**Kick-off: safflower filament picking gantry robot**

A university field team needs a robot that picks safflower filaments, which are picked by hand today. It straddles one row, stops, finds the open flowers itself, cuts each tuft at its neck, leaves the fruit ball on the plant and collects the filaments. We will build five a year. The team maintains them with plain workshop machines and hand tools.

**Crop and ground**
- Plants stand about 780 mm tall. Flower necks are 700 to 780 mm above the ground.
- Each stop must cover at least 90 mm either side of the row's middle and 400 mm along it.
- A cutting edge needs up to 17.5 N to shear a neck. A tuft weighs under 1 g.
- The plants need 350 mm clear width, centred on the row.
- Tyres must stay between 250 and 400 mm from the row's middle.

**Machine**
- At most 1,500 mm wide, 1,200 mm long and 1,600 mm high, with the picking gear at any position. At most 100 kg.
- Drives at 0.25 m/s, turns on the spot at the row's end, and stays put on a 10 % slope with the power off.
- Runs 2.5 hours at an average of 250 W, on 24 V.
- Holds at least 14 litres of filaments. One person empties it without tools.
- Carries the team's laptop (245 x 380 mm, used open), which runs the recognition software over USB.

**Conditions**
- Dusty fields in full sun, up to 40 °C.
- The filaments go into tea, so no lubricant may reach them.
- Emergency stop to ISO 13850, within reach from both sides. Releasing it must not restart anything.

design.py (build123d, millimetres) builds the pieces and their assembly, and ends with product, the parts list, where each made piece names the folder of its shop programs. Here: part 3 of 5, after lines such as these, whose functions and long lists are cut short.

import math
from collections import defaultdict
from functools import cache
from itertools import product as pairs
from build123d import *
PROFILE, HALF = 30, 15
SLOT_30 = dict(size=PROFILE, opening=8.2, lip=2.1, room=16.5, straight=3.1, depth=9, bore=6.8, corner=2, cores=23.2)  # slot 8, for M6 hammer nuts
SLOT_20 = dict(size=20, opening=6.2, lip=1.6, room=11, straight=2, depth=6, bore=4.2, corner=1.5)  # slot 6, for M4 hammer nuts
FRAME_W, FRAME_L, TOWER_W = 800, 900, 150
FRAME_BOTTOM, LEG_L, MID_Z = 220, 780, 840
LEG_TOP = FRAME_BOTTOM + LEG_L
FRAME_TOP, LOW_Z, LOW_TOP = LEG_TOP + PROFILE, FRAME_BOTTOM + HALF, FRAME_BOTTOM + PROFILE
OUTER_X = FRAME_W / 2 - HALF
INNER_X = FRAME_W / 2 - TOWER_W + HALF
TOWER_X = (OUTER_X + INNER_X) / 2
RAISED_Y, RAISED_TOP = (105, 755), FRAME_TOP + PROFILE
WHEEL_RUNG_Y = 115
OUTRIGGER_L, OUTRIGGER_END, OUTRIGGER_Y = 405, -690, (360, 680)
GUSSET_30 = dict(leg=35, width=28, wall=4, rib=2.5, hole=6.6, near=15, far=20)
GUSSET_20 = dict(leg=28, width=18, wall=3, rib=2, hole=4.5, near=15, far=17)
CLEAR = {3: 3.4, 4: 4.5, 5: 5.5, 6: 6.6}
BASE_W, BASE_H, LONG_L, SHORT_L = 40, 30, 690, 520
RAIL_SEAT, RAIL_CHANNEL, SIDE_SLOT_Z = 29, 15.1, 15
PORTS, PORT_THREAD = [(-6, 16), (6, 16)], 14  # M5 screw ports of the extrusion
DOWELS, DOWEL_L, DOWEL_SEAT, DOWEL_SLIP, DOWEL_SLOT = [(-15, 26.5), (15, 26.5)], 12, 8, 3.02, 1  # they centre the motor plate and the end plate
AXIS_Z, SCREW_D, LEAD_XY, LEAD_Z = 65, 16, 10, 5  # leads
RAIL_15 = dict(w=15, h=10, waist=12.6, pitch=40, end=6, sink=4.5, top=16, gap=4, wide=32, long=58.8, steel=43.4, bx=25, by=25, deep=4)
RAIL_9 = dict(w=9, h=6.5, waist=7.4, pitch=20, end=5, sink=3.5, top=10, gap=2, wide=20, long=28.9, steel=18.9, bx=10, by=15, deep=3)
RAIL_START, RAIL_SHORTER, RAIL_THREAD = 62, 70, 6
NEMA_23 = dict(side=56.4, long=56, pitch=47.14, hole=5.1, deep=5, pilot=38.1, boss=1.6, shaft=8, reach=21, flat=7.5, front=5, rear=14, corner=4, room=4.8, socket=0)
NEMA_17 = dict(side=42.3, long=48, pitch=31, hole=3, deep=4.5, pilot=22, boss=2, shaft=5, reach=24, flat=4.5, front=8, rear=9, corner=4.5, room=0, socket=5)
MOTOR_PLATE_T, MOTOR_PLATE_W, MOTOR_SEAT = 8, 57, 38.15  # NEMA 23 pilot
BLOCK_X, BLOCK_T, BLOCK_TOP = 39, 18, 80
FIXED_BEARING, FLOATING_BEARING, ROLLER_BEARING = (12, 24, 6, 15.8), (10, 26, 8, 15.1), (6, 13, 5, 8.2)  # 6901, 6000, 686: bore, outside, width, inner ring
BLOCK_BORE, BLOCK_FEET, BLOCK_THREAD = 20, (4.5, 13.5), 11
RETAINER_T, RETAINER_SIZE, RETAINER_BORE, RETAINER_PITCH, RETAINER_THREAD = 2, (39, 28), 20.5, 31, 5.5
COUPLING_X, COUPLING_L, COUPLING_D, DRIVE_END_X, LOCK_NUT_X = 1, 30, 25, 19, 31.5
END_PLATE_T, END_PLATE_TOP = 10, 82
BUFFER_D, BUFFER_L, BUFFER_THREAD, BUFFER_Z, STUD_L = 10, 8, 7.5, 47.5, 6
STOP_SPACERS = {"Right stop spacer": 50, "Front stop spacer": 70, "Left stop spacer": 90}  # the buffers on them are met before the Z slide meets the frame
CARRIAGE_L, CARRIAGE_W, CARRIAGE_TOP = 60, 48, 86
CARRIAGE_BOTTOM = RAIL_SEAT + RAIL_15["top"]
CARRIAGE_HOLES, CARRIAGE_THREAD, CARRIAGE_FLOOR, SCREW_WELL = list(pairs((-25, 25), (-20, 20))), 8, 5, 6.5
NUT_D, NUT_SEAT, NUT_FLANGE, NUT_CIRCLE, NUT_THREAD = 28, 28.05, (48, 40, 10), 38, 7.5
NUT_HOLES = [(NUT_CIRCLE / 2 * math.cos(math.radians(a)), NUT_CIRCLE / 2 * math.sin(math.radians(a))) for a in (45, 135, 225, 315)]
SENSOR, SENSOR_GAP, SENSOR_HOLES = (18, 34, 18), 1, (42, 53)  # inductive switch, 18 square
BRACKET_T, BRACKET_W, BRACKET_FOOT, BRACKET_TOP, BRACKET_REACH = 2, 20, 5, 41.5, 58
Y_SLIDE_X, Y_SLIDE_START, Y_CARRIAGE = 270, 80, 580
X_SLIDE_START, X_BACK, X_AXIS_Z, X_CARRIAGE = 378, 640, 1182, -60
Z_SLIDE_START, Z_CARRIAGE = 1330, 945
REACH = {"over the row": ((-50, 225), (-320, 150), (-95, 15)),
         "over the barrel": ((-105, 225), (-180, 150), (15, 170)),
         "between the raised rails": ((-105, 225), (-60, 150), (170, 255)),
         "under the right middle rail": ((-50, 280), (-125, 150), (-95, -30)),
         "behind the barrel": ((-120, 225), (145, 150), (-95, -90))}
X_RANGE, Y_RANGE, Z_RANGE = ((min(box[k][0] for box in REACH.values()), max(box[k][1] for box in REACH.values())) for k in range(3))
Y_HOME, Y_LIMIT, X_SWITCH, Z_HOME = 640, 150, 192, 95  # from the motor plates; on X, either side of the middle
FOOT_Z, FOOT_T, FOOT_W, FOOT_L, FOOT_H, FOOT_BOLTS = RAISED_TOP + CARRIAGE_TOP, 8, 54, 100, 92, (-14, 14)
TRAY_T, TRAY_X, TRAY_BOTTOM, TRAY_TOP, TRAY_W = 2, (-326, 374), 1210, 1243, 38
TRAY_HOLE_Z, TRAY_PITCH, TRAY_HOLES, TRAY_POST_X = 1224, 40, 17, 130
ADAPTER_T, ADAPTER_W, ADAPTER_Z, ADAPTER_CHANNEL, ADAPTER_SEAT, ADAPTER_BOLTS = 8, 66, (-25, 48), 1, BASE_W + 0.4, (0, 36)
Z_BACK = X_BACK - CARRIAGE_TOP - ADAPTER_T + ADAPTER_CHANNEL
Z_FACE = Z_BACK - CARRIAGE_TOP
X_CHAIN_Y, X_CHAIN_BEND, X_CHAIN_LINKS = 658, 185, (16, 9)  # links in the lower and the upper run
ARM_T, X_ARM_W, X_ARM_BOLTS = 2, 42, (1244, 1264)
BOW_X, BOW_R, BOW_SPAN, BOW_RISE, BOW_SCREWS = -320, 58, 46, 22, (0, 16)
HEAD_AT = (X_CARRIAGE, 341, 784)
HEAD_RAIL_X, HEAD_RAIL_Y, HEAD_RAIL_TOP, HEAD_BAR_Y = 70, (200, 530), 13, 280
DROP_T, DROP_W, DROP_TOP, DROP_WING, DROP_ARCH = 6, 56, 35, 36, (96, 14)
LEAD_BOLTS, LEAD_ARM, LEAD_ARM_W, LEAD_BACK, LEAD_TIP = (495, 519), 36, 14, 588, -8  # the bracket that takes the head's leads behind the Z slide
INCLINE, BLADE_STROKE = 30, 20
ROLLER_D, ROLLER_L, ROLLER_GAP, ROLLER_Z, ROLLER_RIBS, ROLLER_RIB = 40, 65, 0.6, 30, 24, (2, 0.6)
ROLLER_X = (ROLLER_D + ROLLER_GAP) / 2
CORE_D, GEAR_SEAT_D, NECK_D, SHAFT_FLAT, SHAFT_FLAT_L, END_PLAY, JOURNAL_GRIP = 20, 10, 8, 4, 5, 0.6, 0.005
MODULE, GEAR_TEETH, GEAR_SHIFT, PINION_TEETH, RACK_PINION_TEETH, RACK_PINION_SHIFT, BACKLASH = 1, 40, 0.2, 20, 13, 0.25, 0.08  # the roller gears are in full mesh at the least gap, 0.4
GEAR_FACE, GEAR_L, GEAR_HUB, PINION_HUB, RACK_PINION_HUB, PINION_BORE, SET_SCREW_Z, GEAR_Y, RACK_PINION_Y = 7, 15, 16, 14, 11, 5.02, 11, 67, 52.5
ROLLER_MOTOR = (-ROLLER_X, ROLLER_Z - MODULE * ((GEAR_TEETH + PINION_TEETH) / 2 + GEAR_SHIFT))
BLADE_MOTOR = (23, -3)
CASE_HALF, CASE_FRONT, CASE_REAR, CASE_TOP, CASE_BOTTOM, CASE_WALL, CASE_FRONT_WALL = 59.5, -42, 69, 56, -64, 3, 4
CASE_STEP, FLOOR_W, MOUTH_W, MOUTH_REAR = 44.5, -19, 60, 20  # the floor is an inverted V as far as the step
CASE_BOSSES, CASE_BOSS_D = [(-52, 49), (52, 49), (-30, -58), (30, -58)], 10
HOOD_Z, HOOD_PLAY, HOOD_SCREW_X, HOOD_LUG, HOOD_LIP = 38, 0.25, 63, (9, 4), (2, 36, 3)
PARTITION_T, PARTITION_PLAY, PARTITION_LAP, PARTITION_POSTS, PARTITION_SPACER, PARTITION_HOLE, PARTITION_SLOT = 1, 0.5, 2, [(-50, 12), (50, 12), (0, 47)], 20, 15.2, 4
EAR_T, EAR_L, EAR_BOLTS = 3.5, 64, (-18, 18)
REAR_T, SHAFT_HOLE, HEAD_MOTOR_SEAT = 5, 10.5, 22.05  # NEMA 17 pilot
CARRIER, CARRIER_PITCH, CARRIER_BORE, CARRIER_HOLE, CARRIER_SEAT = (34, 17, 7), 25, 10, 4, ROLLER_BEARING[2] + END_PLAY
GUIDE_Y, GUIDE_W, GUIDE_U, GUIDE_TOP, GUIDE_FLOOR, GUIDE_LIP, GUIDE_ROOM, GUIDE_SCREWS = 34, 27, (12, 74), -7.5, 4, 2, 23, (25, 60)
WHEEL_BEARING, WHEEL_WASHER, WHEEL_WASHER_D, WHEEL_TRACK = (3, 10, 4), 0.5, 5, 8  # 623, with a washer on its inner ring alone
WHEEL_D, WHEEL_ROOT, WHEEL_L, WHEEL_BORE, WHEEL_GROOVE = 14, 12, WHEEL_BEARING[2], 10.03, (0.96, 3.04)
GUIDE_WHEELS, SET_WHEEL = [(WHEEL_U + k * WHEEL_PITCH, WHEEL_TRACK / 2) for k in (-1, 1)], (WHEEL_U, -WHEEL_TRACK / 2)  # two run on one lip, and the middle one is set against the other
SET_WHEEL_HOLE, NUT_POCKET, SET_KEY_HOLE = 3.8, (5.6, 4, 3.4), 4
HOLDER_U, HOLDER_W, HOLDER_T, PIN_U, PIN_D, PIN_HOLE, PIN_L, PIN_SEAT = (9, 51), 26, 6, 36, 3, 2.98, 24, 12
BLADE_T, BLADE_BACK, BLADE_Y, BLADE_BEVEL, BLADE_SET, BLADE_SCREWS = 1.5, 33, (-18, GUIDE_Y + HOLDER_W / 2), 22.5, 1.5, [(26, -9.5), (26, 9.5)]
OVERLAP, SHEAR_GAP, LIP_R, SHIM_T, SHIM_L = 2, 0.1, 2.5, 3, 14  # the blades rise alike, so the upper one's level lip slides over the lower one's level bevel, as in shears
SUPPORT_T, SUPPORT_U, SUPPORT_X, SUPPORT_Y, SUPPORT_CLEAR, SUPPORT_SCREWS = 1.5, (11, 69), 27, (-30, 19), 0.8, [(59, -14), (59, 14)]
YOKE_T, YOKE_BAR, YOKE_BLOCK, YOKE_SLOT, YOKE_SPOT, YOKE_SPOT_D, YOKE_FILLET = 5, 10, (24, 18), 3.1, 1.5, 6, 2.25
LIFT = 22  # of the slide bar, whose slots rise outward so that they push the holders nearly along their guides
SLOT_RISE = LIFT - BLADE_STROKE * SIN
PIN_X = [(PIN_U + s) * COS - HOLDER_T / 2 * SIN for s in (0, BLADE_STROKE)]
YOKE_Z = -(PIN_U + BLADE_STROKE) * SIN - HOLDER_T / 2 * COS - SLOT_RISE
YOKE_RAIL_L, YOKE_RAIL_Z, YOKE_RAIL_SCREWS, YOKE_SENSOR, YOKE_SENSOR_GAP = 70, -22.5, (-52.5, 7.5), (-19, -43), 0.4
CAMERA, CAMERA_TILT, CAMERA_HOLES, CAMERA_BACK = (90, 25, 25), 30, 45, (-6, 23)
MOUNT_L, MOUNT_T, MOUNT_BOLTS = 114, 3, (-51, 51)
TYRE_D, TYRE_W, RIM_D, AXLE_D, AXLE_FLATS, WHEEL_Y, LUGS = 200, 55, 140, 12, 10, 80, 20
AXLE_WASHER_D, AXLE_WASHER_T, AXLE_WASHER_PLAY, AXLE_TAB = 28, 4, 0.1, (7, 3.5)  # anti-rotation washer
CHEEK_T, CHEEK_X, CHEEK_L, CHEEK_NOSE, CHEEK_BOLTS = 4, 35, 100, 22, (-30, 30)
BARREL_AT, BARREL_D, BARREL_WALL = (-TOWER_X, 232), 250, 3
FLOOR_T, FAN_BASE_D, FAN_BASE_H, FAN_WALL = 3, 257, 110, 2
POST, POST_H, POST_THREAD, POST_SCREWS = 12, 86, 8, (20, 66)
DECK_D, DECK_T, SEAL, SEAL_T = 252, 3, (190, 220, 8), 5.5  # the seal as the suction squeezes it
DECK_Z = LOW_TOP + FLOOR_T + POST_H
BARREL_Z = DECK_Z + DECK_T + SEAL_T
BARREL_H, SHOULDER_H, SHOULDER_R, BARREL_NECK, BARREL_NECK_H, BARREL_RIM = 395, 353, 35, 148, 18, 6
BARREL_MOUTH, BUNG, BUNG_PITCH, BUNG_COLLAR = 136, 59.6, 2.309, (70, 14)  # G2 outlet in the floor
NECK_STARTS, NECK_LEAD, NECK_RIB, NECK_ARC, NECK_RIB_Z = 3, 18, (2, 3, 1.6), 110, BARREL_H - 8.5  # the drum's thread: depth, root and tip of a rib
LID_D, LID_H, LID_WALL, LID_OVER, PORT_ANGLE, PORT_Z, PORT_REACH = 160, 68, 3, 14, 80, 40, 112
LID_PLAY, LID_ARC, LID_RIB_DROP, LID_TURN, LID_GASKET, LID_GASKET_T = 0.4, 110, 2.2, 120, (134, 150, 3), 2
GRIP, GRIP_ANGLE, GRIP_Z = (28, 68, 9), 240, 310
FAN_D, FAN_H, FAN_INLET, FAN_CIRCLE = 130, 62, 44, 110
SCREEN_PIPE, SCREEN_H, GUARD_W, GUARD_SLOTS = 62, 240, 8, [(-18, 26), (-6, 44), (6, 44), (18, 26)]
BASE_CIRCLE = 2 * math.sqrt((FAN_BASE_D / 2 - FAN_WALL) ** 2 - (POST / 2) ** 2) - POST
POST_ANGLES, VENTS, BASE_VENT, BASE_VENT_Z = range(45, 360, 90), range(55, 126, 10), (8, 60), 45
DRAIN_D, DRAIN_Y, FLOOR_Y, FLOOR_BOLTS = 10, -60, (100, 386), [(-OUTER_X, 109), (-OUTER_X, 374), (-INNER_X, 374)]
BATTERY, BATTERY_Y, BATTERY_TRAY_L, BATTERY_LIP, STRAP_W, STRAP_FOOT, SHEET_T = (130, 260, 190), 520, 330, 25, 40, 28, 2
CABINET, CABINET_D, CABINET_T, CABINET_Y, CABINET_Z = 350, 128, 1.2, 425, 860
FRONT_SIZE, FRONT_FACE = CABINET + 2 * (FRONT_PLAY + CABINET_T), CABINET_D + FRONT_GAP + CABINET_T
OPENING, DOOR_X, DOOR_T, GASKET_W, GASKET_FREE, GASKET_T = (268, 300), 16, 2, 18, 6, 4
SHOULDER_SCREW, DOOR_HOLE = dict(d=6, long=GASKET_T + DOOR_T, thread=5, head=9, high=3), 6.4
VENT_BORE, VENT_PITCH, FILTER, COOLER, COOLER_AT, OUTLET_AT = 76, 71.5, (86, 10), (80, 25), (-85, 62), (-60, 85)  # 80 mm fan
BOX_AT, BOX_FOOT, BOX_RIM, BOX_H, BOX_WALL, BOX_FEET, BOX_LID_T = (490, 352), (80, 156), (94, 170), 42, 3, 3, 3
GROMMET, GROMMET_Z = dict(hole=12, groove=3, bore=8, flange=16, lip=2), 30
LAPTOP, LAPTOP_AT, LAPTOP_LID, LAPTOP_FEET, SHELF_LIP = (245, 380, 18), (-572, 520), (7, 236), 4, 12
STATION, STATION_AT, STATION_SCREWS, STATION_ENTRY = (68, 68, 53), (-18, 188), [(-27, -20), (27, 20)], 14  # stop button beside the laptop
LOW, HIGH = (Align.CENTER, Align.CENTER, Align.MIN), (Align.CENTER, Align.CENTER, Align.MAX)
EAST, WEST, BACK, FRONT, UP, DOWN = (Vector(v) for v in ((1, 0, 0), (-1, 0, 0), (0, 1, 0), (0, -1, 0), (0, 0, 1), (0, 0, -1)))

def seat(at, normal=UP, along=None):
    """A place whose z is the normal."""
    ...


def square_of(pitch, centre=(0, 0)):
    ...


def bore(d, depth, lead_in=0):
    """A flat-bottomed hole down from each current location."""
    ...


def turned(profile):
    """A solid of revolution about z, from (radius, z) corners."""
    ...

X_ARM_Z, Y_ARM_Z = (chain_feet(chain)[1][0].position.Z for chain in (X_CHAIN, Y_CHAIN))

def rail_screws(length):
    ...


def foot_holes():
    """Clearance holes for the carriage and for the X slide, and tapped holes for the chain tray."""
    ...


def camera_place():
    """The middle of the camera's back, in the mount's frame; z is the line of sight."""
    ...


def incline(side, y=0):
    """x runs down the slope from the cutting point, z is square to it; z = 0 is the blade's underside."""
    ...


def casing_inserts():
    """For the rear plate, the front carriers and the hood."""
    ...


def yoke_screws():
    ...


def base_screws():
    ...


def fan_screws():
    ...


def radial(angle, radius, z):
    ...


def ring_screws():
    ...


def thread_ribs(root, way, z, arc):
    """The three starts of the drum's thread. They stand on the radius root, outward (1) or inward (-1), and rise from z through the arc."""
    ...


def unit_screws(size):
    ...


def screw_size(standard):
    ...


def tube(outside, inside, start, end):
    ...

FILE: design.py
def make_axle_washer():
    """It sits on the axle's flats, and its tab in the cheek's slot takes the motor's torque."""
    with BuildPart() as washer:
        Cylinder(AXLE_WASHER_D / 2, AXLE_WASHER_T, align=LOW)
        with BuildSketch():
            Circle((AXLE_D + AXLE_WASHER_PLAY) / 2)
            Rectangle(AXLE_FLATS + AXLE_WASHER_PLAY, AXLE_WASHER_D, mode=Mode.INTERSECT)
        extrude(amount=AXLE_WASHER_T, mode=Mode.SUBTRACT)
        with BuildSketch():
            Circle(AXLE_WASHER_D / 2)
            with Locations((0, -AXLE_WASHER_D / 2)):
                Rectangle(AXLE_FLATS, 2 * AXLE_TAB[0], mode=Mode.INTERSECT)
        extrude(amount=AXLE_TAB[1], dir=DOWN)
    return washer.part


def make_hub_rotor():
    half = [(17.06 / 2, 17.5), (17.06 / 2, 31), (18, 31), (22, 25), (RIM_D / 2 - 12, 22), (RIM_D / 2 - 6, 22), (RIM_D / 2 - 4, TYRE_W / 2 - 1), (RIM_D / 2, TYRE_W / 2 - 1)]
    inside = [(RIM_D / 2 - 13.5, 17.5)]
    with BuildPart() as rotor:
        add(turned([*inside, *half, *[(r, -z) for r, z in (inside + half)[::-1]]]))
        for way in (UP, DOWN):
            with Locations(seat(way * 23, way)):
                with PolarLocations(RIM_D / 2 - 10, 6):
                    Cylinder(2.5, 3)
    return rotor.part


def make_tyre():
    with BuildPart() as tyre:
        with BuildSketch(Plane.XZ) as section:
            with Locations((RIM_D / 2, 0)):
                Rectangle((TYRE_D - RIM_D) / 2, TYRE_W, align=(Align.MIN, Align.CENTER))
            fillet(section.vertices().group_by(Axis.X)[-1], 14)
        revolve(axis=Axis.Z)
        for side in (-1, 1):  # the tread's grooves
            with PolarLocations(TYRE_D / 2 + 1, LUGS, 90 / LUGS * side):
                with Locations(Pos(0, 0, side * 18) * Rot(X=side * 25)):
                    Box(12, 8, 28, mode=Mode.SUBTRACT)
    return tyre.part


def make_fan_housing():
    """It hangs from z = 0, draws through its top and blows out at its rim."""
    with BuildPart() as housing:
        add(turned([(FAN_INLET / 2, 0), (FAN_D / 2, 0), (FAN_D / 2, -28), (32, -32), (32, -FAN_H), (0, -FAN_H), (0, -40), (4.03, -40), (4.03, -26), (FAN_D / 2 - 2, -26), (FAN_D / 2 - 2, -7), (FAN_INLET / 2, -7)]))
        with Locations(*[radial(a, FAN_D / 2, -16.5) for a in range(0, 360, 45)]):
            Box(32, 15, 12, mode=Mode.SUBTRACT)
        with Locations(*fan_screws()):
            bore(4, 7)
    return housing.part


def make_fan_impeller():
    with BuildPart() as impeller:
        add(turned([(0, -39.5), (4, -39.5), (4, -25.5), (FAN_D / 2 - 9, -25.5), (FAN_D / 2 - 9, -24), (8, -24), (4, -16), (0, -16)]))
        with Locations((0, 0, -24.5)):
            with PolarLocations(37, 9):
                Box(36, 1.2, 16, rotation=(0, 0, 30), align=LOW)
    return impeller.part


def barrel_body(wall=0):
    """The drum's outside, or its inside at a wall's depth."""
    outer, neck, knee = BARREL_D / 2 - wall, BARREL_NECK / 2 - wall, BARREL_H - BARREL_NECK_H
    lean = wall * math.tan((math.pi / 2 - math.atan2(knee - SHOULDER_H, (BARREL_D - BARREL_NECK) / 2)) / 2)
    corners = {(outer, wall): 2 * BARREL_RIM - wall, (outer, SHOULDER_H - lean): SHOULDER_R - wall, (neck, knee - lean): BARREL_RIM + wall}
    with BuildPart() as body:
        with BuildSketch(Plane.XZ) as half:
            with BuildLine():
                Polyline((0, wall), *corners, (neck, BARREL_H - wall), (0, BARREL_H - wall), close=True)
            make_face()
            for corner, radius in corners.items():
                fillet(half.vertices().sort_by_distance(corner)[0], radius)
        revolve(axis=Axis.Z)
    return body.part


def make_barrel():
    with BuildPart() as barrel:
        add(barrel_body())
        add(barrel_body(BARREL_WALL), mode=Mode.SUBTRACT)
        Cylinder(BUNG_COLLAR[0] / 2, BUNG_COLLAR[1], align=LOW)
        with Locations((0, 0, BUNG_COLLAR[1])):
            bore(BUNG, BUNG_COLLAR[1])
        with Locations((0, 0, BARREL_H)):
            bore(BARREL_MOUTH, BARREL_WALL)
        add(thread_ribs(BARREL_NECK / 2, 1, NECK_RIB_Z, NECK_ARC))
    return barrel.part


def make_barrel_grip():
    """Its back, at z = 0, is hollowed to lie on the barrel."""
    with BuildPart() as grip:
        with BuildSketch(Plane.XY.offset(-2)):
            RectangleRounded(*GRIP[:2], 4)
        extrude(amount=GRIP[2] + 2)
        with Locations(seat((0, 0, -BARREL_D / 2), BACK)):
            Cylinder(BARREL_D / 2, 2 * GRIP[1], mode=Mode.SUBTRACT)
        with BuildSketch(Plane.XY.offset(GRIP[2])):
            RectangleRounded(GRIP[0] - 8, GRIP[1] - 32, 4)
        extrude(amount=-6, mode=Mode.SUBTRACT)
    return grip.part


def make_screen():
    r, bore_r, stub = SCREEN_PIPE / 2, BUNG / 2 - 4, BUNG_COLLAR[1] - 2
    with BuildPart() as screen:
        add(turned([(bore_r, -stub), (BUNG / 2, -stub), (BUNG / 2, 0), (r + 3, 0), (r + 3, 3), (r, 3), (r, SCREEN_H), (0, SCREEN_H), (0, SCREEN_H - 1), (r - 1, SCREEN_H - 1), (r - 1, 3), (bore_r, 3)]))
        with Locations(*[radial(a, r, SCREEN_H * (k + 0.6) / 3.2) for a, k in pairs(range(0, 360, 30), range(3))]):
            Box(10, SCREEN_H / 3.5, 6, mode=Mode.SUBTRACT)
    return screen.part


def make_battery():
    with BuildPart() as battery:
        Box(*BATTERY, align=LOW)
        fillet(battery.edges().filter_by(Axis.Z), 6)
        chamfer(battery.faces().sort_by(Axis.Z)[-1].edges(), 3)
        with Locations(*[(x, -95, BATTERY[2]) for x in (-42, 42)]):  # terminals
            Cylinder(9, 10, align=LOW)
        with Locations((42, 60, BATTERY[2])):  # isolator
            Cylinder(16, 12, align=LOW)
            Box(8, 30, 22, align=LOW)
    return battery.part


def make_unit(size, fins=0):
    """A cased driver, contactor or converter with a foot at each end and a terminal strip in front."""
    w, l, h = size
    with BuildPart() as unit:
        Box(w, l, 3, align=LOW)
        Box(w, l - 22, h - 8, align=LOW)
        with Locations((-w / 4, 0, 0)):
            Box(min(10, w / 3), l - 30, h, align=LOW)
        if fins:
            with Locations(*[(w / 2, 0, 10 + k * (h - 24) / (fins - 1)) for k in range(fins)]):
                Box(12, l, 3, mode=Mode.SUBTRACT)
        with Locations(*[(x, y, 3) for x, y in unit_screws(size)]):
            bore(CLEAR[4], 3)
    return unit.part


def make_gland():
    """Glands that take two or three leads have an insert with a hole for each; all are drawn with one bore."""
    with BuildPart() as gland:
        with BuildSketch():
            RegularPolygon(19 / 2, 6, major_radius=False)
        extrude(amount=3.5)
        add(turned([(0, -8), (8, -8), (8, 0), (7.6, 0), (7.6, 5.5), (10.6, 5.5), (10.6, 19), (7.6, 25), (0, 25)]))
        Cylinder(5, 60, mode=Mode.SUBTRACT)
    return gland.part


def make_door_screw():
    """Its shoulder seats on the cabinet at z = 0, and limits the squeeze of the door's gasket to a third."""
    shoulder, long, thread, head = SHOULDER_SCREW["d"] / 2, SHOULDER_SCREW["long"], SHOULDER_SCREW["thread"], SHOULDER_SCREW["head"] / 2
    top = long + SHOULDER_SCREW["high"]
    with BuildPart() as screw:
        add(turned([(0, -thread), (1.6, -thread), (2, 0.4 - thread), (2, 0), (shoulder, 0), (shoulder, long), (head, long), (head, top), (0, top)]))
        with BuildSketch(Plane.XY.offset(top)):
            RegularPolygon(1.5, 6, major_radius=False)
        extrude(amount=-2, mode=Mode.SUBTRACT)
    return screw.part


def make_grommet():
    inside, neck, flange, groove, lip = GROMMET["bore"] / 2, GROMMET["hole"] / 2, GROMMET["flange"] / 2, GROMMET["groove"], GROMMET["lip"]
    half = [(inside, lip), (flange - 0.8, lip), (flange, lip - 0.8), (flange, 0), (neck, 0)]
    return turned(half + [(r, -groove - z) for r, z in half[::-1]])


def make_stop_body():
    return turned([(0, -47), (10.5, -47), (10.5, -13), (11, -13), (11, 0), (14.75, 0), (14.75, 11), (0, 11)])


def make_stop_head():
    return turned([(0, 11), (9, 11), (9, 20), (20, 22), (20, 32), (15, 37), (0, 39)])


def make_reset_cap():
    return turned([(0, 11), (11.5, 11), (11.5, 12), (10.5, 13), (0, 13)])


def make_stop_station():
    """A closed box with the button's collar and a gland; it is drawn solid, with threads for its two screws."""
    with BuildPart() as station:
        Box(*STATION, align=LOW)
        fillet(station.edges().filter_by(Axis.Z), 5)
        with Locations((0, 0, STATION[2])):
            Cylinder(14.75, 11, align=LOW)
        with Locations(seat((STATION[0] / 2, 0, STATION_ENTRY), EAST)):
            Cylinder(10.6, 22, align=LOW)
        with Locations(*[seat((x, y, 0), DOWN) for x, y in STATION_SCREWS]):
            bore(4, 8)
    return station.part


def make_vent_filter():
    """Louvres that shed rain, in front of a filter mat that is not drawn."""
    side, high = FILTER
    with BuildPart() as guard:
        with BuildSketch():
            RectangleRounded(side, side, 5)
            with GridLocations(VENT_PITCH, VENT_PITCH, 2, 2):
                Circle(CLEAR[4] / 2, mode=Mode.SUBTRACT)
        extrude(amount=high)
        Cylinder(VENT_BORE / 2, high / 3, align=LOW, mode=Mode.SUBTRACT)
        with Locations(*[Pos(0, 9 * k, 2 * high / 3) * Rot(X=35) for k in range(-3, 4)]):
            Box(VENT_PITCH - 12, 5, 1.4 * high, mode=Mode.SUBTRACT)
    return guard.part


def make_cabinet_fan():
    """It stands on z = 0; its impeller is drawn still."""
    side, high = COOLER
    with BuildPart() as fan:
        with BuildSketch():
            RectangleRounded(side, side, 4)
            Circle(VENT_BORE / 2, mode=Mode.SUBTRACT)
            Circle(VENT_BORE / 4.5)
            with GridLocations(VENT_PITCH, VENT_PITCH, 2, 2):
                Circle(CLEAR[4] / 2, mode=Mode.SUBTRACT)
        extrude(amount=high)
        for turn in (0, 90):  # struts
            Box(side - 2, 4, 2, rotation=(0, 0, turn), align=LOW)
        with Locations((0, 0, high / 2)):
            with PolarLocations(VENT_BORE / 3, 7):
                Box(VENT_BORE / 3.6, 18, 1, rotation=(45, 0, 0))
    return fan.part


def make_stop_nut():
    return tube(29, 22, 0, 6)


def make_laptop_base():
    with BuildPart() as base:
        with BuildSketch(Plane.XY.offset(LAPTOP_FEET)):
            RectangleRounded(*LAPTOP[:2], 8)
        extrude(amount=LAPTOP[2])
        with GridLocations(LAPTOP[0] - 30, LAPTOP[1] - 100, 2, 2):
            Cylinder(6, LAPTOP_FEET, align=LOW)
        with Locations((35, 0, LAPTOP_FEET + LAPTOP[2])):  # keyboard well and touch pad
            Box(110, LAPTOP[1] - 40, 1.5, align=HIGH, mode=Mode.SUBTRACT)
        with Locations((-72, 0, LAPTOP_FEET + LAPTOP[2])):
            Box(70, 115, 0.5, align=HIGH, mode=Mode.SUBTRACT)
    return base.part


def make_laptop_lid():
    with BuildPart() as lid:
        with BuildSketch(Plane.YZ.offset(LAPTOP[0] / 2)):
            with Locations((0, LAPTOP_FEET + LAPTOP[2] + LAPTOP_LID[1] / 2 - 6)):
                RectangleRounded(LAPTOP[1], LAPTOP_LID[1] - 12, 4)
        extrude(amount=-LAPTOP_LID[0])
        with Locations((LAPTOP[0] / 2 - LAPTOP_LID[0], 0, LAPTOP_FEET + LAPTOP[2] + LAPTOP_LID[1] / 2 - 4)):  # the screen
            Box(1, LAPTOP[1] - 20, LAPTOP_LID[1] - 36, mode=Mode.SUBTRACT)
    return lid.part


# ======== Layout: each copy gets its place and its body, in the order of assembly
PLACES, BODIES, JOINS, STEPS = defaultdict(list), defaultdict(list), [], [[]]
JOINTS, COUPLES, LOOPS, STOPS, DRIVES, MARKS = [], [], [], [], [], {}
# Screws in metal threads go in with medium thread lock, which is not drawn
SCREWS = {"Leg screw": "ISO7380 M8x20", "Frame screw": "ISO4762 M6x10", "Sheet screw": "ISO7380 M6x10", "Cabinet screw": "ISO7380 M6x14", "Foot bolt": "ISO4762 M6x16", "Adapter screw": "ISO10642 M6x14",
          "Plate screw": "ISO4762 M5x20", "Nut screw": "ISO4762 M5x16", "Tray screw": "ISO7380 M5x10", "Bar screw": "ISO7380 M5x30",
          "Motor screw": "ISO4762 M4x12", "Block screw": "ISO4762 M4x30", "Carriage screw": "ISO7380 M4x14", "Small screw": "ISO7380 M4x8", "Unit screw": "ISO7380 M4x8",
          "Bracket screw": "ISO7380 M4x6", "Fan screw": "ISO4762 M4x40", "Filter screw": "ISO4762 M4x16", "Carrier screw": "ISO4762 M3x12",
          "Rail screw": "ISO4762 M3x10", "Guide screw": "ISO4762 M3x8", "Bar rail screw": "ISO4762 M3x6", "Switch screw": "ISO4762 M3x25", "Button screw": "ISO7380 M3x6", "Wheel screw": "ISO7380 M3x10",
          "Sunk screw": "ISO10642 M3x8", "Chain screw": "ISO10642 M3x10", "Set screw": "ISO4026 M3x4", "Short set screw": "ISO4026 M3x3", "Tapping screw": "TAPPING 2.9x9.5"}


def xyz(v):
    return [round(c, 4) for c in Vector(v)]


def point(frame, *at):
    return (frame * Pos(*at)).position


def heading(frame, way=UP):
    return point(frame, *way) - frame.position


def copy_of(name, place, body="frame"):
    PLACES[name].append(place)
    BODIES[body].append(f"{name}-{len(PLACES[name])}")
    return BODIES[body][-1]


def step(copies, way, travel, **more):
    STEPS[-1].append({"put": list(copies), "from": xyz(way), "travel": travel, **more} if STEPS[-1] else {"put": list(copies)})


def put(name, place, way=UP, travel=40, body="frame", **more):
    step([copy := copy_of(name, place, body)], way, travel, **more)
    return copy


def on_the_bench():
    STEPS.append([])


def fit_group(name, way=None, travel=None, path=None, **more):
    steps = STEPS.pop()
    STEPS[-1].append({"group": name, "steps": steps})
    STEPS[-1].append({"put": ["@" + name], **({"path": [xyz(p) for p in path]} if path else {"from": xyz(way), "travel": travel}), **more})


def along_axes(name, places, travel, body="frame", **more):
    """Copies that go in along their own z; those that point the same way share a step."""
    by_way = defaultdict(list)
    for place in places:
        by_way[tuple(xyz(heading(place)))].append(copy_of(name, place, body))
    for way, copies in by_way.items():
        step(copies, way, travel, **more)
    return [c for copies in by_way.values() for c in copies]


def screws(name, places, body="frame", travel=None, **more):
    return along_axes(name, places, travel or screw_size(SCREWS[name])[2] + 1, body, **more)


def slot_nuts(faces, slot=SLOT_30, body="frame", travel=10):
    """faces: places on a profile's face with x along its slot. Each nut drops in and turns a quarter."""
    for face in faces:
        put("Hammer nut" if slot is SLOT_30 else "Small hammer nut", face * Pos(0, 0, -slot["lip"]), heading(face), travel, body, turn={"at": xyz(face.position), "axis": xyz(heading(face)), "angle": 90})


def bolt_on(name, place, way, faces, grip, screw="Sheet screw", slot=SLOT_30, body="frame", travel=20):
    slot_nuts(faces, slot, body)
    copy = put(name, place, way, travel, body)
    screws(screw, [face * Pos(0, 0, grip) for face in faces], body)
    return copy


def gusset(corner, u, v, across=False):
    """Its legs lie along u and v. across: the slot under the second leg runs square to it, as on a profile that lies crosswise."""
    corner, far = Vector(corner), GUSSET_30["far"]
    faces = [seat(corner + u * far, v, u), seat(corner + v * HALF, u, u.cross(v)) if across else seat(corner + v * far, u, v)]
    slot_nuts(faces, travel=42)
    put("Gusset", seat(corner, v, u), (u + v).normalized(), 45)
    screws("Frame screw", [face * Pos(0, 0, GUSSET_30["wall"]) for face in faces], travel=40)


def hinge(name, on, at, axis):
    JOINTS.append({"name": name, "type": "hinge", "on": on, "moves": name, "at": xyz(at), "axis": xyz(axis)})


def slide(name, on, moves, at, axis, travel, **more):
    JOINTS.append({"name": name, "type": "slide", "on": on, "moves": moves, "at": xyz(at), "axis": xyz(axis), "range": list(travel), **more})


def bearing(name, place, fixed, turning, way, travel=20):
    step(rings := [copy_of(name + " outer ring", place, fixed), copy_of(name + " inner ring", place, turning)], way, travel)
    return rings


def motor(name, place, fixed, turning, shaft_turn=0):
    parts = [copy_of(name + " caps", place, fixed), copy_of(name + " stator", place, fixed), copy_of(name + " shaft", place * Rot(Z=shaft_turn), turning)]
    step(parts, -heading(place), 30)
    return parts


def hose_end(place, spigot, body, clip):
    cuff = put("Hose cuff", place, heading(place), 55, body)
    JOINS.append([cuff, spigot, "press"])
    if clip:
        JOINS.append([put("Hose clamp", place * Pos(0, 0, 2), heading(place), 95, body), cuff, "clamp"])


def glands(places, sheet=CABINET_T):
    for place in places:
        along_axes("Gland", [place], 10)
        along_axes("Gland nut", [place * seat((0, 0, -sheet), DOWN)], 10)

def build_frame():
    ends = ((HALF, BACK), (FRAME_L - HALF, FRONT))
    put("Cross rail", seat((0, HALF, LEG_TOP + HALF), EAST, UP))
    for side in (-1, 1):
        inward = ((side * OUTER_X, WEST * side), (side * INNER_X, EAST * side))
        for y, along in ends:
            if y > HALF:
                for (x, _), z in pairs(inward, (LOW_Z, MID_Z, LEG_TOP + HALF)):
                    put("Side rail", seat((x, FRAME_L / 2, z), BACK, UP), UP, 20)
                    gusset((x, PROFILE, z + (HALF if z == LOW_Z else -HALF)), BACK, UP if z == LOW_Z else DOWN)
                if side < 0:
                    put("Cross rail", seat((0, y, LEG_TOP + HALF), EAST, UP), BACK)
            for x, _ in inward[::-1]:  # their heads slide along the rail's lower slot
                put("Leg screw", Pos(x, y, LEG_TOP + SLOT_30["lip"]), EAST * side, TOWER_W)
            for x, way in inward:
                put("Leg", Pos(x, y, FRAME_BOTTOM + LEG_L / 2), DOWN)
                gusset(Vector(x, y, LEG_TOP) + way * HALF, way, DOWN)
                for z in (LOW_Z, MID_Z, LEG_TOP + HALF) if y > HALF else ():
                    gusset((x, FRAME_L - PROFILE, z + (HALF if z == LOW_Z else -HALF)), FRONT, UP if z == LOW_Z else DOWN)
            for z, ways in ((MID_Z, (UP, DOWN)), (LOW_Z, (UP,))):
                put("Rung", seat((side * TOWER_X, y, z), EAST, UP), -along)
                for (x, way), v in pairs(inward, ways):
                    gusset(Vector(x, y, z) + (way + v) * HALF, way, v)
        for y, along in ((WHEEL_RUNG_Y, BACK), (FRAME_L - WHEEL_RUNG_Y, FRONT)):
            put("Rung", seat((side * TOWER_X, y, LOW_Z), EAST, UP), DOWN)
            for x, way in inward:
                gusset(Vector(x, y, LOW_Z) + (way + along) * HALF, way, along)
    for y, way in zip(RAISED_Y, (FRONT, BACK)):
        put("Cross rail", seat((0, y, FRAME_TOP + HALF), EAST, UP))
        for side in (-1, 1):
            gusset(Vector(side * OUTER_X, y, FRAME_TOP) + way * HALF, way, UP, across=True)
    for y, way in zip(OUTRIGGER_Y, (BACK, FRONT)):
        put("Outrigger", seat((OUTRIGGER_END + OUTRIGGER_L / 2, y, MID_Z + PROFILE), EAST, UP))
        gusset(Vector(-OUTER_X, y, MID_Z + HALF) + way * HALF, way, UP, across=True)
        gusset((-INNER_X - HALF, y, MID_Z + HALF), WEST, DOWN, across=True)


def buffer(place, spacer, body):
    if spacer:
        put(spacer, place, heading(place), 10, body)
    return put("Buffer", place * Pos(0, 0, STOP_SPACERS.get(spacer, 0)), heading(place), 10, body)


def build_slide(name, frame, length, carriage, fixed, moving, joint, switches, spacers=(None, None)):
    """One ball-screw slide, built on the bench. carriage: how far it stands from the motor plate; switches: (distance, side); spacers: under the near and the far buffer."""
    on_the_bench()
    size, lead, turning = ("Long", LEAD_XY, name + " screw") if length == LONG_L else ("Short", LEAD_Z, name + " screw")
    out, back, up = heading(frame, EAST), heading(frame, WEST), heading(frame)
    forward = lambda x, y=0, z=AXIS_Z: frame * seat((x, y, z), EAST, BACK)
    rearward = lambda x, y=0, z=AXIS_Z: frame * seat((x, y, z), WEST, FRONT)
    base = put(size + " base", frame, body=fixed)
    dowels = [place for y, z in DOWELS for place in (rearward(DOWEL_L / 2, y, z), forward(length - DOWEL_L / 2, y, z))]
    JOINS.extend([dowel, base, "press"] for dowel in along_axes("Dowel", dowels, 10, fixed))
    rail = [copy_of(size + " rail", frame * Pos(RAIL_START + (length - RAIL_SHORTER) / 2, 0, RAIL_SEAT), fixed), copy_of("Guide block", frame * Pos(carriage, 0, RAIL_SEAT), moving)]
    step(rail, up, 20)
    heads = {x: frame * Pos(x, 0, RAIL_SEAT + RAIL_15["h"] - RAIL_15["sink"]) for x in rail_screws(length)}
    screws("Rail screw", [p for x, p in heads.items() if abs(x - carriage) > 40], fixed)
    screws("Rail screw", [p for x, p in heads.items() if abs(x - carriage) <= 40], fixed, aside={rail[1]: xyz(back * 100)})
    block = put("Carriage", frame * Pos(carriage, 0, AXIS_Z), up, body=moving)
    screws("Guide screw", [frame * Pos(x, y, CARRIAGE_BOTTOM + CARRIAGE_FLOOR) for x, y in square_of(RAIL_15["bx"], (carriage, 0))], moving)
    flange = carriage - CARRIAGE_L / 2
    step(spindle := [copy_of(size + " ball screw", forward(0), turning), copy_of(size + " ball nut", forward(flange), moving)], back, length)
    screws("Nut screw", [rearward(flange - NUT_FLANGE[2], y, AXIS_Z + z) for y, z in NUT_HOLES], moving)
    on_the_bench()
    put("Bearing block", rearward(BLOCK_X, 0, 0), body=fixed)
    near = buffer(forward(BLOCK_X + BLOCK_T, 0, BUFFER_Z), spacers[0], fixed)
    fit_group(name + " bearing block", back, 70 + STOP_SPACERS.get(spacers[0], 0))
    screws("Block screw", [frame * seat((BLOCK_X + x, 0, SLOT_30["depth"]), DOWN) for x in BLOCK_FEET], fixed)
    for k in (1, 0):
        rings = bearing("Fixed bearing", forward(BLOCK_X + k * FIXED_BEARING[2]), fixed, turning, back, 40)
        JOINS.append([rings[1], spindle[0], "press"])
    put("Retainer", rearward(BLOCK_X), back, 30, fixed)
    screws("Button screw", [rearward(BLOCK_X - RETAINER_T, k * RETAINER_PITCH / 2) for k in (-1, 1)], fixed)
    put("Lock nut", forward(LOCK_NUT_X), back, 25, turning)
    on_the_bench()
    put("End plate", rearward(length, 0, 0), body=fixed)
    far = buffer(rearward(length, 0, BUFFER_Z), spacers[1], fixed)
    fit_group(name + " end plate", out, 30 + STOP_SPACERS.get(spacers[1], 0))
    screws("Plate screw", [forward(length + END_PLATE_T, y, z) for y, z in PORTS], fixed)
    rings = bearing("Floating bearing", forward(length), fixed, turning, out)
    clip = put("Circlip", forward(length + FLOATING_BEARING[2]), out, 10, turning)
    middle = COUPLING_X + COUPLING_L / 2
    hubs = [copy_of("Coupling hub", forward(middle), turning), copy_of("Coupling spider", forward(middle), turning), copy_of("Coupling hub", rearward(middle), turning)]
    step(hubs, back, 30)
    put("Motor plate", rearward(-MOTOR_PLATE_T, 0, 0), back, 20, fixed)
    screws("Plate screw", [rearward(-MOTOR_PLATE_T, y, z) for y, z in PORTS], fixed)
    stepper = motor("Slide motor" if size == "Long" else "Brake motor", forward(-MOTOR_PLATE_T), fixed, turning)
    screws("Motor screw", [rearward(-MOTOR_PLATE_T - NEMA_23["front"], y, z) for y, z in square_of(NEMA_23["pitch"], (0, AXIS_Z))], fixed)
    JOINS.extend([[rings[1], spindle[0], "press"], [clip, spindle[0], "snap"], [hubs[0], spindle[0], "clamp"], [hubs[2], stepper[2], "clamp"]])
    for x, side in switches:
        there = frame * Pos(x, 0) * Rot(Z=90 - 90 * side)
        bolt_on("Sensor bracket", there, heading(there, BACK), [there * seat((0, BASE_W / 2, SIDE_SLOT_Z), BACK, EAST)], BRACKET_T, body=fixed)
        put("Limit switch", there, heading(there, BACK), 20, fixed)
        screws("Switch screw", [there * Pos(0, y, BRACKET_TOP + SENSOR[2]) for y in SENSOR_HOLES], fixed)
        along_axes("Small nut", [there * seat((0, y, BRACKET_TOP - BRACKET_T), DOWN) for y in SENSOR_HOLES], 6, fixed)
    hinge(turning, fixed, point(frame, 0, 0, AXIS_Z), out)
    axis = Vector({"x": EAST, "y": BACK, "z": UP}[joint])
    COUPLES.append({"follows": turning, "drive": joint, "ratio": -360 / lead * round(axis.dot(out)), "between": spindle, "unit": True})
    MARKS[name] = {"motor": [stepper[0], stepper[2]], "carriage": block, "nut": spindle[1], "buffers": (near, far)}


def back_slot(frame, x):
    return frame * seat((x, 0, 0), DOWN, EAST)


def build_gantry():
    slide("y", "frame", "gantry", (Y_SLIDE_X, Y_CARRIAGE, RAISED_TOP + CARRIAGE_BOTTOM), BACK, Y_RANGE)
    slide("x", "gantry", "saddle", (X_CARRIAGE, X_BACK - CARRIAGE_BOTTOM, X_AXIS_Z), EAST, X_RANGE, after={"y": Y_RANGE[1], "z": REACH["behind the barrel"][2][1]})
    slide("z", "saddle", "head", (X_CARRIAGE, Z_BACK - CARRIAGE_BOTTOM, Z_CARRIAGE), UP, Z_RANGE)
    for name, side, switches in (("left y", -1, [(Y_HOME, 1)]), ("right y", 1, [(Y_HOME, 1), (Y_LIMIT, -1)])):
        build_slide(name, seat((side * Y_SLIDE_X, Y_SLIDE_START, RAISED_TOP), UP, BACK), LONG_L, Y_CARRIAGE - Y_SLIDE_START, "frame", "gantry", "y", switches, ("Front stop spacer", None))
        fit_group(name + " slide", UP, 60)
        for y, way in pairs(RAISED_Y, (EAST, WEST)):
            gusset(Vector(side * Y_SLIDE_X, y, RAISED_TOP) + way * BASE_W / 2, way, UP, across=True)
        heel = Pos(side * Y_SLIDE_X, X_BACK + FOOT_T, FOOT_Z)
        put("Gantry foot", heel, body="gantry")
        screws("Carriage screw", [heel * Pos(*p) for p in foot_holes()[0]], "gantry")
    x_slide = seat((X_SLIDE_START, X_BACK, X_AXIS_Z), FRONT, WEST)
    build_slide("x", x_slide, LONG_L, X_SLIDE_START - X_CARRIAGE, "gantry", "saddle", "x", [(X_SLIDE_START + k * X_SWITCH, 1) for k in (-1, 1)], ("Right stop spacer", "Left stop spacer"))
    feet = {k: [back_slot(x_slide, X_SLIDE_START - k * Y_SLIDE_X - b) for b in FOOT_BOLTS] for k in (-1, 1)}
    slot_nuts(feet[-1] + feet[1], body="gantry")
    bolt_on("Tray post", seat((TRAY_POST_X, X_BACK, X_AXIS_Z), BACK, WEST), BACK, [back_slot(x_slide, X_SLIDE_START - TRAY_POST_X - b) for b in FOOT_BOLTS], FOOT_T, "Foot bolt", body="gantry")
    fit_group("x slide", UP, 120)
    put("Y chain arm", Pos(-Y_SLIDE_X, X_BACK + FOOT_T, X_AXIS_Z), BACK, 20, "gantry")
    screws("Foot bolt", [p * Pos(0, 0, FOOT_T + ARM_T * (k < 0)) for k in feet for p in feet[k]], "gantry")
    on_the_bench()
    put("X tray", Pos(0, X_BACK, TRAY_TOP), body="gantry")
    put("Cable bow", Pos(BOW_X, X_CHAIN_Y, TRAY_TOP), body="gantry")
    screws("Tapping screw", [seat((BOW_X + x, X_CHAIN_Y, TRAY_TOP - TRAY_T), DOWN) for x in BOW_SCREWS], "gantry")
    fit_group("x tray", UP, 60)
    screws("Tray screw", [seat((x, X_BACK - TRAY_T, TRAY_HOLE_Z), FRONT) for x in (-Y_SLIDE_X, TRAY_POST_X, Y_SLIDE_X - TRAY_PITCH / 2, Y_SLIDE_X + TRAY_PITCH / 2)], "gantry")
    z_slide = seat((X_CARRIAGE, Z_BACK, Z_SLIDE_START), FRONT, DOWN)
    build_slide("z", z_slide, SHORT_L, Z_SLIDE_START - Z_CARRIAGE, "saddle", "head", "z", [(Z_HOME, 1)])
    adapter = seat((X_CARRIAGE, X_BACK - CARRIAGE_TOP, X_AXIS_Z), FRONT, EAST)
    bolt_on("Z adapter", adapter, BACK, [back_slot(z_slide, Z_SLIDE_START - X_AXIS_Z - z) for z in ADAPTER_BOLTS], ADAPTER_T - ADAPTER_CHANNEL, "Adapter screw", body="saddle")
    bolt_on("X chain arm", Pos(X_CARRIAGE, Z_BACK, X_ARM_Z), BACK, [back_slot(z_slide, Z_SLIDE_START - z) for z in X_ARM_BOLTS], ARM_T, body="saddle")
    fit_group("z slide", FRONT, 60)
    screws("Carriage screw", [adapter * Pos(x, y, ADAPTER_T) for x, y in CARRIAGE_HOLES], "saddle")
    for name, joint, force, speed in (("left y", "y", 300, 100), ("right y", "y", 300, 100), ("x", "x", 300, 100), ("z", "z", 600, 50)):
        DRIVES.append({"joint": joint, "by": MARKS[name]["motor"], "rated": force, "peak": 2 * force, "speed": speed, "brake": joint == "z"})


def build_head():
    head, rail_z = Pos(*HEAD_AT), HEAD_AT[2] + HEAD_RAIL_TOP - SLOT_20["size"] / 2
    facing = lambda x, y, z: head * seat((x, y, z), FRONT, EAST)
    behind = lambda x, y, z: head * seat((x, y, z), BACK, WEST)
    on_rail = lambda side, y: seat((X_CARRIAGE + side * HEAD_RAIL_X, y, HEAD_AT[2] + HEAD_RAIL_TOP), UP, BACK)
    back, plate_front = CASE_REAR + REAR_T, Z_FACE - DROP_T
    on_the_bench()  # the head's frame
    drop = seat((X_CARRIAGE, Z_FACE, Z_CARRIAGE), FRONT, EAST)
    put("Drop plate", drop, body="head")
    for side in (-1, 1):
        put("Head rail", seat((X_CARRIAGE + side * HEAD_RAIL_X, HEAD_RAIL_Y[0], rail_z), BACK, EAST), DOWN, 20, "head")
        bolt_on("Small gusset", on_rail(side, plate_front) * Rot(Z=180), UP, [on_rail(side, plate_front - GUSSET_20["far"])], GUSSET_20["wall"], "Small screw", SLOT_20, "head")
        screws("Small screw", [seat(point(on_rail(side, plate_front - GUSSET_20["wall"]), 0, 0, GUSSET_20["far"]), FRONT)], "head")
    ears = [on_rail(k, HEAD_AT[1] + y) for k in (-1, 1) for y in EAR_BOLTS]
    slot_nuts(ears, SLOT_20, "head")

    on_the_bench()  # the drive, on the rear plate
    put("Rear plate", facing(0, CASE_REAR, 0), body="head")
    roller_motor = motor("Head motor", facing(ROLLER_MOTOR[0], back, ROLLER_MOTOR[1]), "head", "roller motor", 180 / PINION_TEETH)
    blade_motor = motor("Head motor", facing(BLADE_MOTOR[0], back, BLADE_MOTOR[1]), "head", "blade motor")
    screws("Sunk screw", [facing(x, CASE_REAR, z) for m in (ROLLER_MOTOR, BLADE_MOTOR) for x, z in square_of(NEMA_17["pitch"], m)], "head")
    put("Blade switch", facing(YOKE_SENSOR[0], CASE_REAR, YOKE_SENSOR[1]), BACK, 20, "head")
    upright = lambda z: facing(0, CASE_REAR, z) * Rot(Z=90)
    step(rail := [copy_of("Bar rail", upright(YOKE_RAIL_Z), "head"), copy_of("Bar guide block", upright(YOKE_Z), "bar")], FRONT, 20)
    screws("Bar rail screw", [facing(0, CASE_REAR - RAIL_9["h"] + RAIL_9["sink"], z) for z in YOKE_RAIL_SCREWS], "head", aside={rail[1]: xyz(UP * LIFT)})

    def gear(name, place, body, flat, screw="Set screw"):
        copy = put(name, place, FRONT if "pinion" in name else BACK, 30, body)
        screws(screw, [place * seat((0, flat + screw_size(SCREWS[screw])[2], SET_SCREW_Z), BACK)], body)
        return copy

    def carrier(place, screw):
        put("Bearing carrier", place, -heading(place), 20, "head")
        screws(screw, [place * seat((k * CARRIER_PITCH / 2, 0, -CARRIER[2]), DOWN) for k in (-1, 1)], "head")

    motor_flat, bar_y, partition_y = NEMA_17["flat"] - NEMA_17["shaft"] / 2, CASE_REAR - RAIL_9["top"] - YOKE_T, CASE_REAR - PARTITION_SPACER
    pinion = gear("Roller pinion", facing(ROLLER_MOTOR[0], GEAR_Y, ROLLER_MOTOR[1]) * Rot(Z=180 / PINION_TEETH), "roller motor", motor_flat)
    rack_pinion = gear("Rack pinion", behind(BLADE_MOTOR[0], RACK_PINION_Y, BLADE_MOTOR[1]), "blade motor", motor_flat, "Short set screw")
    bar = put("Slide bar", facing(0, bar_y, YOKE_Z), FRONT, 20, "bar")
    screws("Button screw", [facing(x, bar_y + YOKE_SPOT, YOKE_Z + z) for x, z in yoke_screws()], "bar")
    along_axes("Partition spacer", [facing(x, CASE_REAR, z) for x, z in PARTITION_POSTS], 10, "head")
    rollers, shafts, gears = ((-1, "left roller"), (1, "right roller")), {}, {}
    on_the_bench()
    put("Partition", facing(0, partition_y, 0), body="head")
    for side, body in rollers:
        turn = Rot(Z=180 / GEAR_TEETH * (side > 0))
        on_the_bench()
        shafts[body] = put("Roller shaft", facing(side * ROLLER_X, 0, ROLLER_Z) * turn, body=body)
        JOINS.append([put("Roller sleeve", facing(side * ROLLER_X, 0, ROLLER_Z), FRONT, 90, body), shafts[body], "overmould"])
        fit_group(body, FRONT, 40)
        gears[body] = gear("Roller gear", facing(side * ROLLER_X, GEAR_Y, ROLLER_Z) * turn, body, SHAFT_FLAT)
        hinge(body, "head", point(head, side * ROLLER_X, 0, ROLLER_Z), FRONT * -side)
    fit_group("rollers", FRONT, 40)
    screws("Button screw", [facing(x, partition_y - PARTITION_T, z) for x, z in PARTITION_POSTS], "head")
    for side, body in rollers:
        for place in (behind(side * ROLLER_X, CASE_FRONT, ROLLER_Z), rear := facing(side * ROLLER_X, back, ROLLER_Z)):
            rings = bearing("Roller bearing", place * Pos(0, 0, END_PLAY / 2 - CARRIER_SEAT), "head", body, -heading(place))
            JOINS.append([rings[1], shafts[body], "press"])
        carrier(rear, "Rail screw")

    on_the_bench()  # the casing with the blades
    casing = put("Casing", head, body="head")
    JOINS.extend([insert, casing, "press"] for insert in along_axes("Insert", [head * p for places in casing_inserts() for p in places], 10, "head"))
    for side, _ in rollers:
        carrier(behind(side * ROLLER_X, CASE_FRONT, ROLLER_Z), "Carrier screw")
    slide("cut", "head", "bar", point(head, 0, bar_y, YOKE_Z), UP, (0, LIFT))
    for side, body in ((-1, "left blade"), (1, "right blade")):
        slope = incline(side, GUIDE_Y)
        fixed, moving = head * slope, head * slope * Pos(BLADE_STROKE, 0)
        on_the_bench()
        holder = put("Blade holder", moving, body=body)
        pin = put("Drive pin", seat(point(moving, PIN_U, 0, -HOLDER_T / 2) + BACK * (HOLDER_W / 2 - PIN_SEAT), BACK), BACK, 20, body)
        JOINS.append([pin, holder, "press"])
        put("Wheel nut", moving * Pos(*SET_WHEEL, -NUT_POCKET[2]) * Rot(Z=90), heading(moving), 10, body)
        for u, y in (*GUIDE_WHEELS, SET_WHEEL):
            axle = moving * seat((u, y, -HOLDER_T - WHEEL_WASHER), DOWN)
            put("Wheel washer", axle * Pos(0, 0, -WHEEL_WASHER), heading(axle), 10, body)
            race = put("Wheel bearing", axle, heading(axle), 10, body)
            JOINS.append([put("Guide wheel", axle * Pos(0, 0, WHEEL_L), heading(axle), 10, body), race, "glue"])
            screws("Wheel screw", [axle * Pos(0, 0, WHEEL_L)], body)
        if side > 0:
            put("Blade", head * incline(side) * Pos(BLADE_STROKE, 0), heading(moving), 10, body)
            screws("Button screw", [moving * Pos(u, y, BLADE_T) for u, y in BLADE_SCREWS], body)
        else:
            put("Blade shim", moving, heading(moving), 10, body)
            put("Upper blade", head * Pos(moving.position - fixed.position), heading(moving), 10, body)
            screws("Wheel screw", [moving * Pos(u, y, SHIM_T + BLADE_T) for u, y in BLADE_SCREWS], body)
        put("Blade guide", fixed, heading(fixed, EAST), 60, "head")
        fit_group(body, BACK, 100)
        screws("Button screw", [fixed * seat((u, 0, FLOOR_W - CASE_WALL), DOWN) for u in GUIDE_SCREWS], "head")
        put("Support plate", head * Pos(0, sum(SUPPORT_Y) / 2) * Rot(Z=90 - 90 * side), DOWN, 60, "head")
        screws("Tapping screw", [head * incline(side, sum(SUPPORT_Y) / 2) * seat((u, y, FLOOR_W - CASE_WALL - SUPPORT_T), DOWN) for u, y in SUPPORT_SCREWS], "head")
        slide(body, "head", body, point(moving, PIN_U, 0, GUIDE_TOP), heading(fixed, WEST), (0, BLADE_STROKE))
        slot = Vector(side * (PIN_X[1] - PIN_X[0]), 0, SLOT_RISE).normalized()
        LOOPS.append({"type": "slot", "between": ["bar", body], "at": xyz(point(head, side * PIN_X[1], bar_y + YOKE_T / 2, YOKE_Z + SLOT_RISE)), "axis": xyz(BACK), "along": xyz(slot)})
        STOPS.append({"joint": "cut", "at": LIFT * (side > 0), "between": [bar, pin]})
    fit_group("casing", FRONT, 130)
    screws("Rail screw", [behind(x, back, z) for x, z in CASE_BOSSES], "head")
    hood = put("Hood", head, UP, 40, "head")
    screws("Rail screw", [head * p * Pos(0, 0, HOOD_LUG[1]) for p in casing_inserts()[2]], "head")
    fit_group("picking head", FRONT, 270)
    screws("Small screw", [f * Pos(0, 0, EAR_T) for f in ears], "head")
    put("Head bar", seat((X_CARRIAGE, HEAD_BAR_Y, rail_z), EAST, UP), DOWN, 30, "head")
    screws("Bar screw", [seat((X_CARRIAGE + k * (HEAD_RAIL_X + SLOT_20["size"] / 2), HEAD_BAR_Y, rail_z), EAST * k) for k in (-1, 1)], "head")
    mount = Pos(X_CARRIAGE, HEAD_BAR_Y, HEAD_AT[2] + HEAD_RAIL_TOP)
    faces = [mount * Pos(x, 0) for x in MOUNT_BOLTS]
    slot_nuts(faces, SLOT_20, "head")
    on_the_bench()
    put("Camera mount", mount, body="head")
    step([copy_of(n, mount * camera_place(), "head") for n in ("Camera body", "Camera window")], heading(camera_place()), 30)
    screws("Button screw", [mount * camera_place() * seat((k * CAMERA_HOLES / 2, 0, -MOUNT_T), DOWN) for k in (-1, 1)], "head")
    fit_group("camera", FRONT, 40)
    screws("Small screw", [f * Pos(0, 0, MOUNT_T) for f in faces], "head")
    fit_group("head frame", FRONT, 100)
    screws("Motor screw", [drop * Pos(y, x, DROP_T) for x, y in CARRIAGE_HOLES], "head")
    bolt_on("Lead bracket", Pos(X_CARRIAGE, 0, HEAD_AT[2] + HEAD_RAIL_TOP), UP, [on_rail(1, y) for y in LEAD_BOLTS], ARM_T, "Bracket screw", SLOT_20, "head")
    hose_end(head * Pos(0, 0, CASE_TOP), hood, "head", clip=True)

    hinge("roller motor", "head", point(head, ROLLER_MOTOR[0], 0, ROLLER_MOTOR[1]), FRONT)
    hinge("blade motor", "head", point(head, BLADE_MOTOR[0], 0, BLADE_MOTOR[1]), FRONT)
    COUPLES.extend([{"follows": "right roller", "drive": "left roller", "ratio": 1, "between": [gears["right roller"], gears["left roller"]]},
                    {"follows": "roller motor", "drive": "left roller", "ratio": -GEAR_TEETH / PINION_TEETH, "between": [pinion, gears["left roller"]]},
                    {"follows": "blade motor", "drive": "cut", "ratio": -360 / (math.pi * MODULE * RACK_PINION_TEETH), "between": [rack_pinion, bar]}])
    DRIVES.extend([{"joint": "left roller", "by": roller_motor[::2], "rated": 0.35, "peak": 0.7, "speed": 2400, "brake": False},
                   {"joint": "cut", "by": blade_motor[::2], "rated": 69, "peak": 86, "speed": 44, "brake": False}])


HOSE_PORT = Pos(*BARREL_AT, BARREL_Z + BARREL_H - LID_OVER) * radial(PORT_ANGLE, PORT_REACH - 26, PORT_Z)


def build_collector():
    """To empty it, the cuff is pulled off, the barrel is lifted 16 out of its ring, with 26 of room under the rails, and the lid is unscrewed."""
    floor, deck, barrel = (Pos(*BARREL_AT, z) for z in (LOW_TOP, DECK_Z, BARREL_Z))
    faces = [seat((x, y, LOW_TOP), UP, BACK) for x, y in FLOOR_BOLTS]
    slot_nuts(faces)
    on_the_bench()
    put("Collector floor", floor)
    glands([floor * seat((0, 0, 0), DOWN)], FLOOR_T)
    ring = floor * Pos(0, 0, FLOOR_T)
    along_axes("Deck post", [ring * Rot(Z=a) * Pos(BASE_CIRCLE / 2, 0) for a in POST_ANGLES], 10)
    screws("Small screw", [floor * seat((x, y, 0), DOWN) for x, y in base_screws()])
    put("Fan base", ring, UP, POST_H + 5)
    screws("Small screw", [ring * p for p in ring_screws()])
    on_the_bench()
    plate = put("Fan deck", deck)
    step(fan := [copy_of("Fan housing", deck), copy_of("Fan impeller", deck, "fan")], DOWN, 20)
    screws("Small screw", [deck * Pos(x, y, DECK_T) for x, y in fan_screws()])
    JOINS.append([seal := put("Barrel seal", deck * Pos(0, 0, DECK_T), UP, 10), plate, "glue"])
    fit_group("fan deck", UP, 100)
    screws("Small screw", [deck * Pos(x, y, DECK_T) for x, y in base_screws()], travel=25)
    fit_group("fan base", path=[UP * 30, EAST * 300])
    screws("Sheet screw", [f * Pos(0, 0, FLOOR_T) for f in faces])
    on_the_bench()
    step([vessel := copy_of("Barrel", barrel), copy_of("Barrel grip", barrel * radial(GRIP_ANGLE, BARREL_D / 2, GRIP_Z))], UP, 10)
    put("Screen", barrel * Pos(0, 0, BUNG_COLLAR[1]), UP, BARREL_H)
    on_the_bench()
    cap = barrel * Pos(0, 0, BARREL_H - LID_OVER)
    lid = put("Barrel lid", cap, body="lid")
    JOINS.append([gasket := put("Lid gasket", cap * Pos(0, 0, LID_OVER + LID_GASKET_T - LID_GASKET[2]), DOWN, 20, "lid"), lid, "glue"])
    fit_group("lid", path=[UP * NECK_LEAD * LID_TURN / 360, UP * LID_OVER], lead=NECK_LEAD, at=xyz(cap.position))
    fit_group("barrel", path=[UP * 16, WEST * 300])
    JOINS.append([vessel, seal, "rests"])
    hose_end(HOSE_PORT * Rot(Z=180), lid, "lid", clip=False)
    JOINTS.append({"name": "lid", "type": "screw", "on": "frame", "moves": "lid", "at": xyz(cap.position), "axis": xyz(UP), "pitch": NECK_LEAD, "range": [0, LID_TURN],
                   "comes_out": True, "holds_by": [gasket, vessel]})
    hinge("fan", "frame", point(deck, 0, 0, -30), UP)
    DRIVES.append({"joint": "fan", "by": fan, "rated": 0.08, "peak": 0.12, "speed": 72000, "brake": False})


def build_running_gear():
    for (side, name), (y, end) in pairs(((-1, "left"), (1, "right")), ((WHEEL_Y, "front"), (FRAME_L - WHEEL_Y, "rear"))):
        hub, wheel = Pos(side * TOWER_X, y, TYRE_D / 2), f"{end} {name} wheel"
        for cheek in (hub, hub * Rot(Z=180)):
            bolt_on("Fork cheek", cheek, DOWN, [cheek * seat((OUTER_X - TOWER_X, b, FRAME_BOTTOM - TYRE_D / 2), DOWN, BACK) for b in CHEEK_BOLTS], CHEEK_T, "Frame screw")
        axle = hub * seat((0, 0, 0), EAST, BACK)
        step(parts := [copy_of("Hub stator", axle), copy_of("Hub rotor", axle, wheel), copy_of("Tyre", axle, wheel)], DOWN, 130)
        faces = [hub * seat(way * (CHEEK_X + CHEEK_T), way, UP.cross(way)) for way in (EAST, WEST)]
        along_axes("Axle washer", faces, 25)
        along_axes("Axle nut", [face * Pos(0, 0, AXLE_WASHER_T) for face in faces], 20)
        hinge(wheel, "frame", hub.position, WEST)
        DRIVES.append({"joint": wheel, "by": parts[:2], "rated": 15, "peak": 30, "speed": 180, "brake": True})  # a turn on the spot takes 11 N m
        MARKS.setdefault("wheels", []).append([wheel, parts[2]])


def clinch_nuts(places):
    """places: on the sheet's far face, with z pointing away from the sheet."""
    return along_axes("Clinch nut", places, 5)


CABINET_AT = seat((FRAME_W / 2, CABINET_Y, CABINET_Z), EAST, BACK)
FRONT_AT, DOOR_AT = CABINET_AT * Pos(0, 0, FRONT_FACE), CABINET_AT * Pos(DOOR_X, 0, FRONT_FACE + GASKET_T)
BOX_PLACE = Pos(*BOX_AT, CABINET_Z + CABINET / 2)
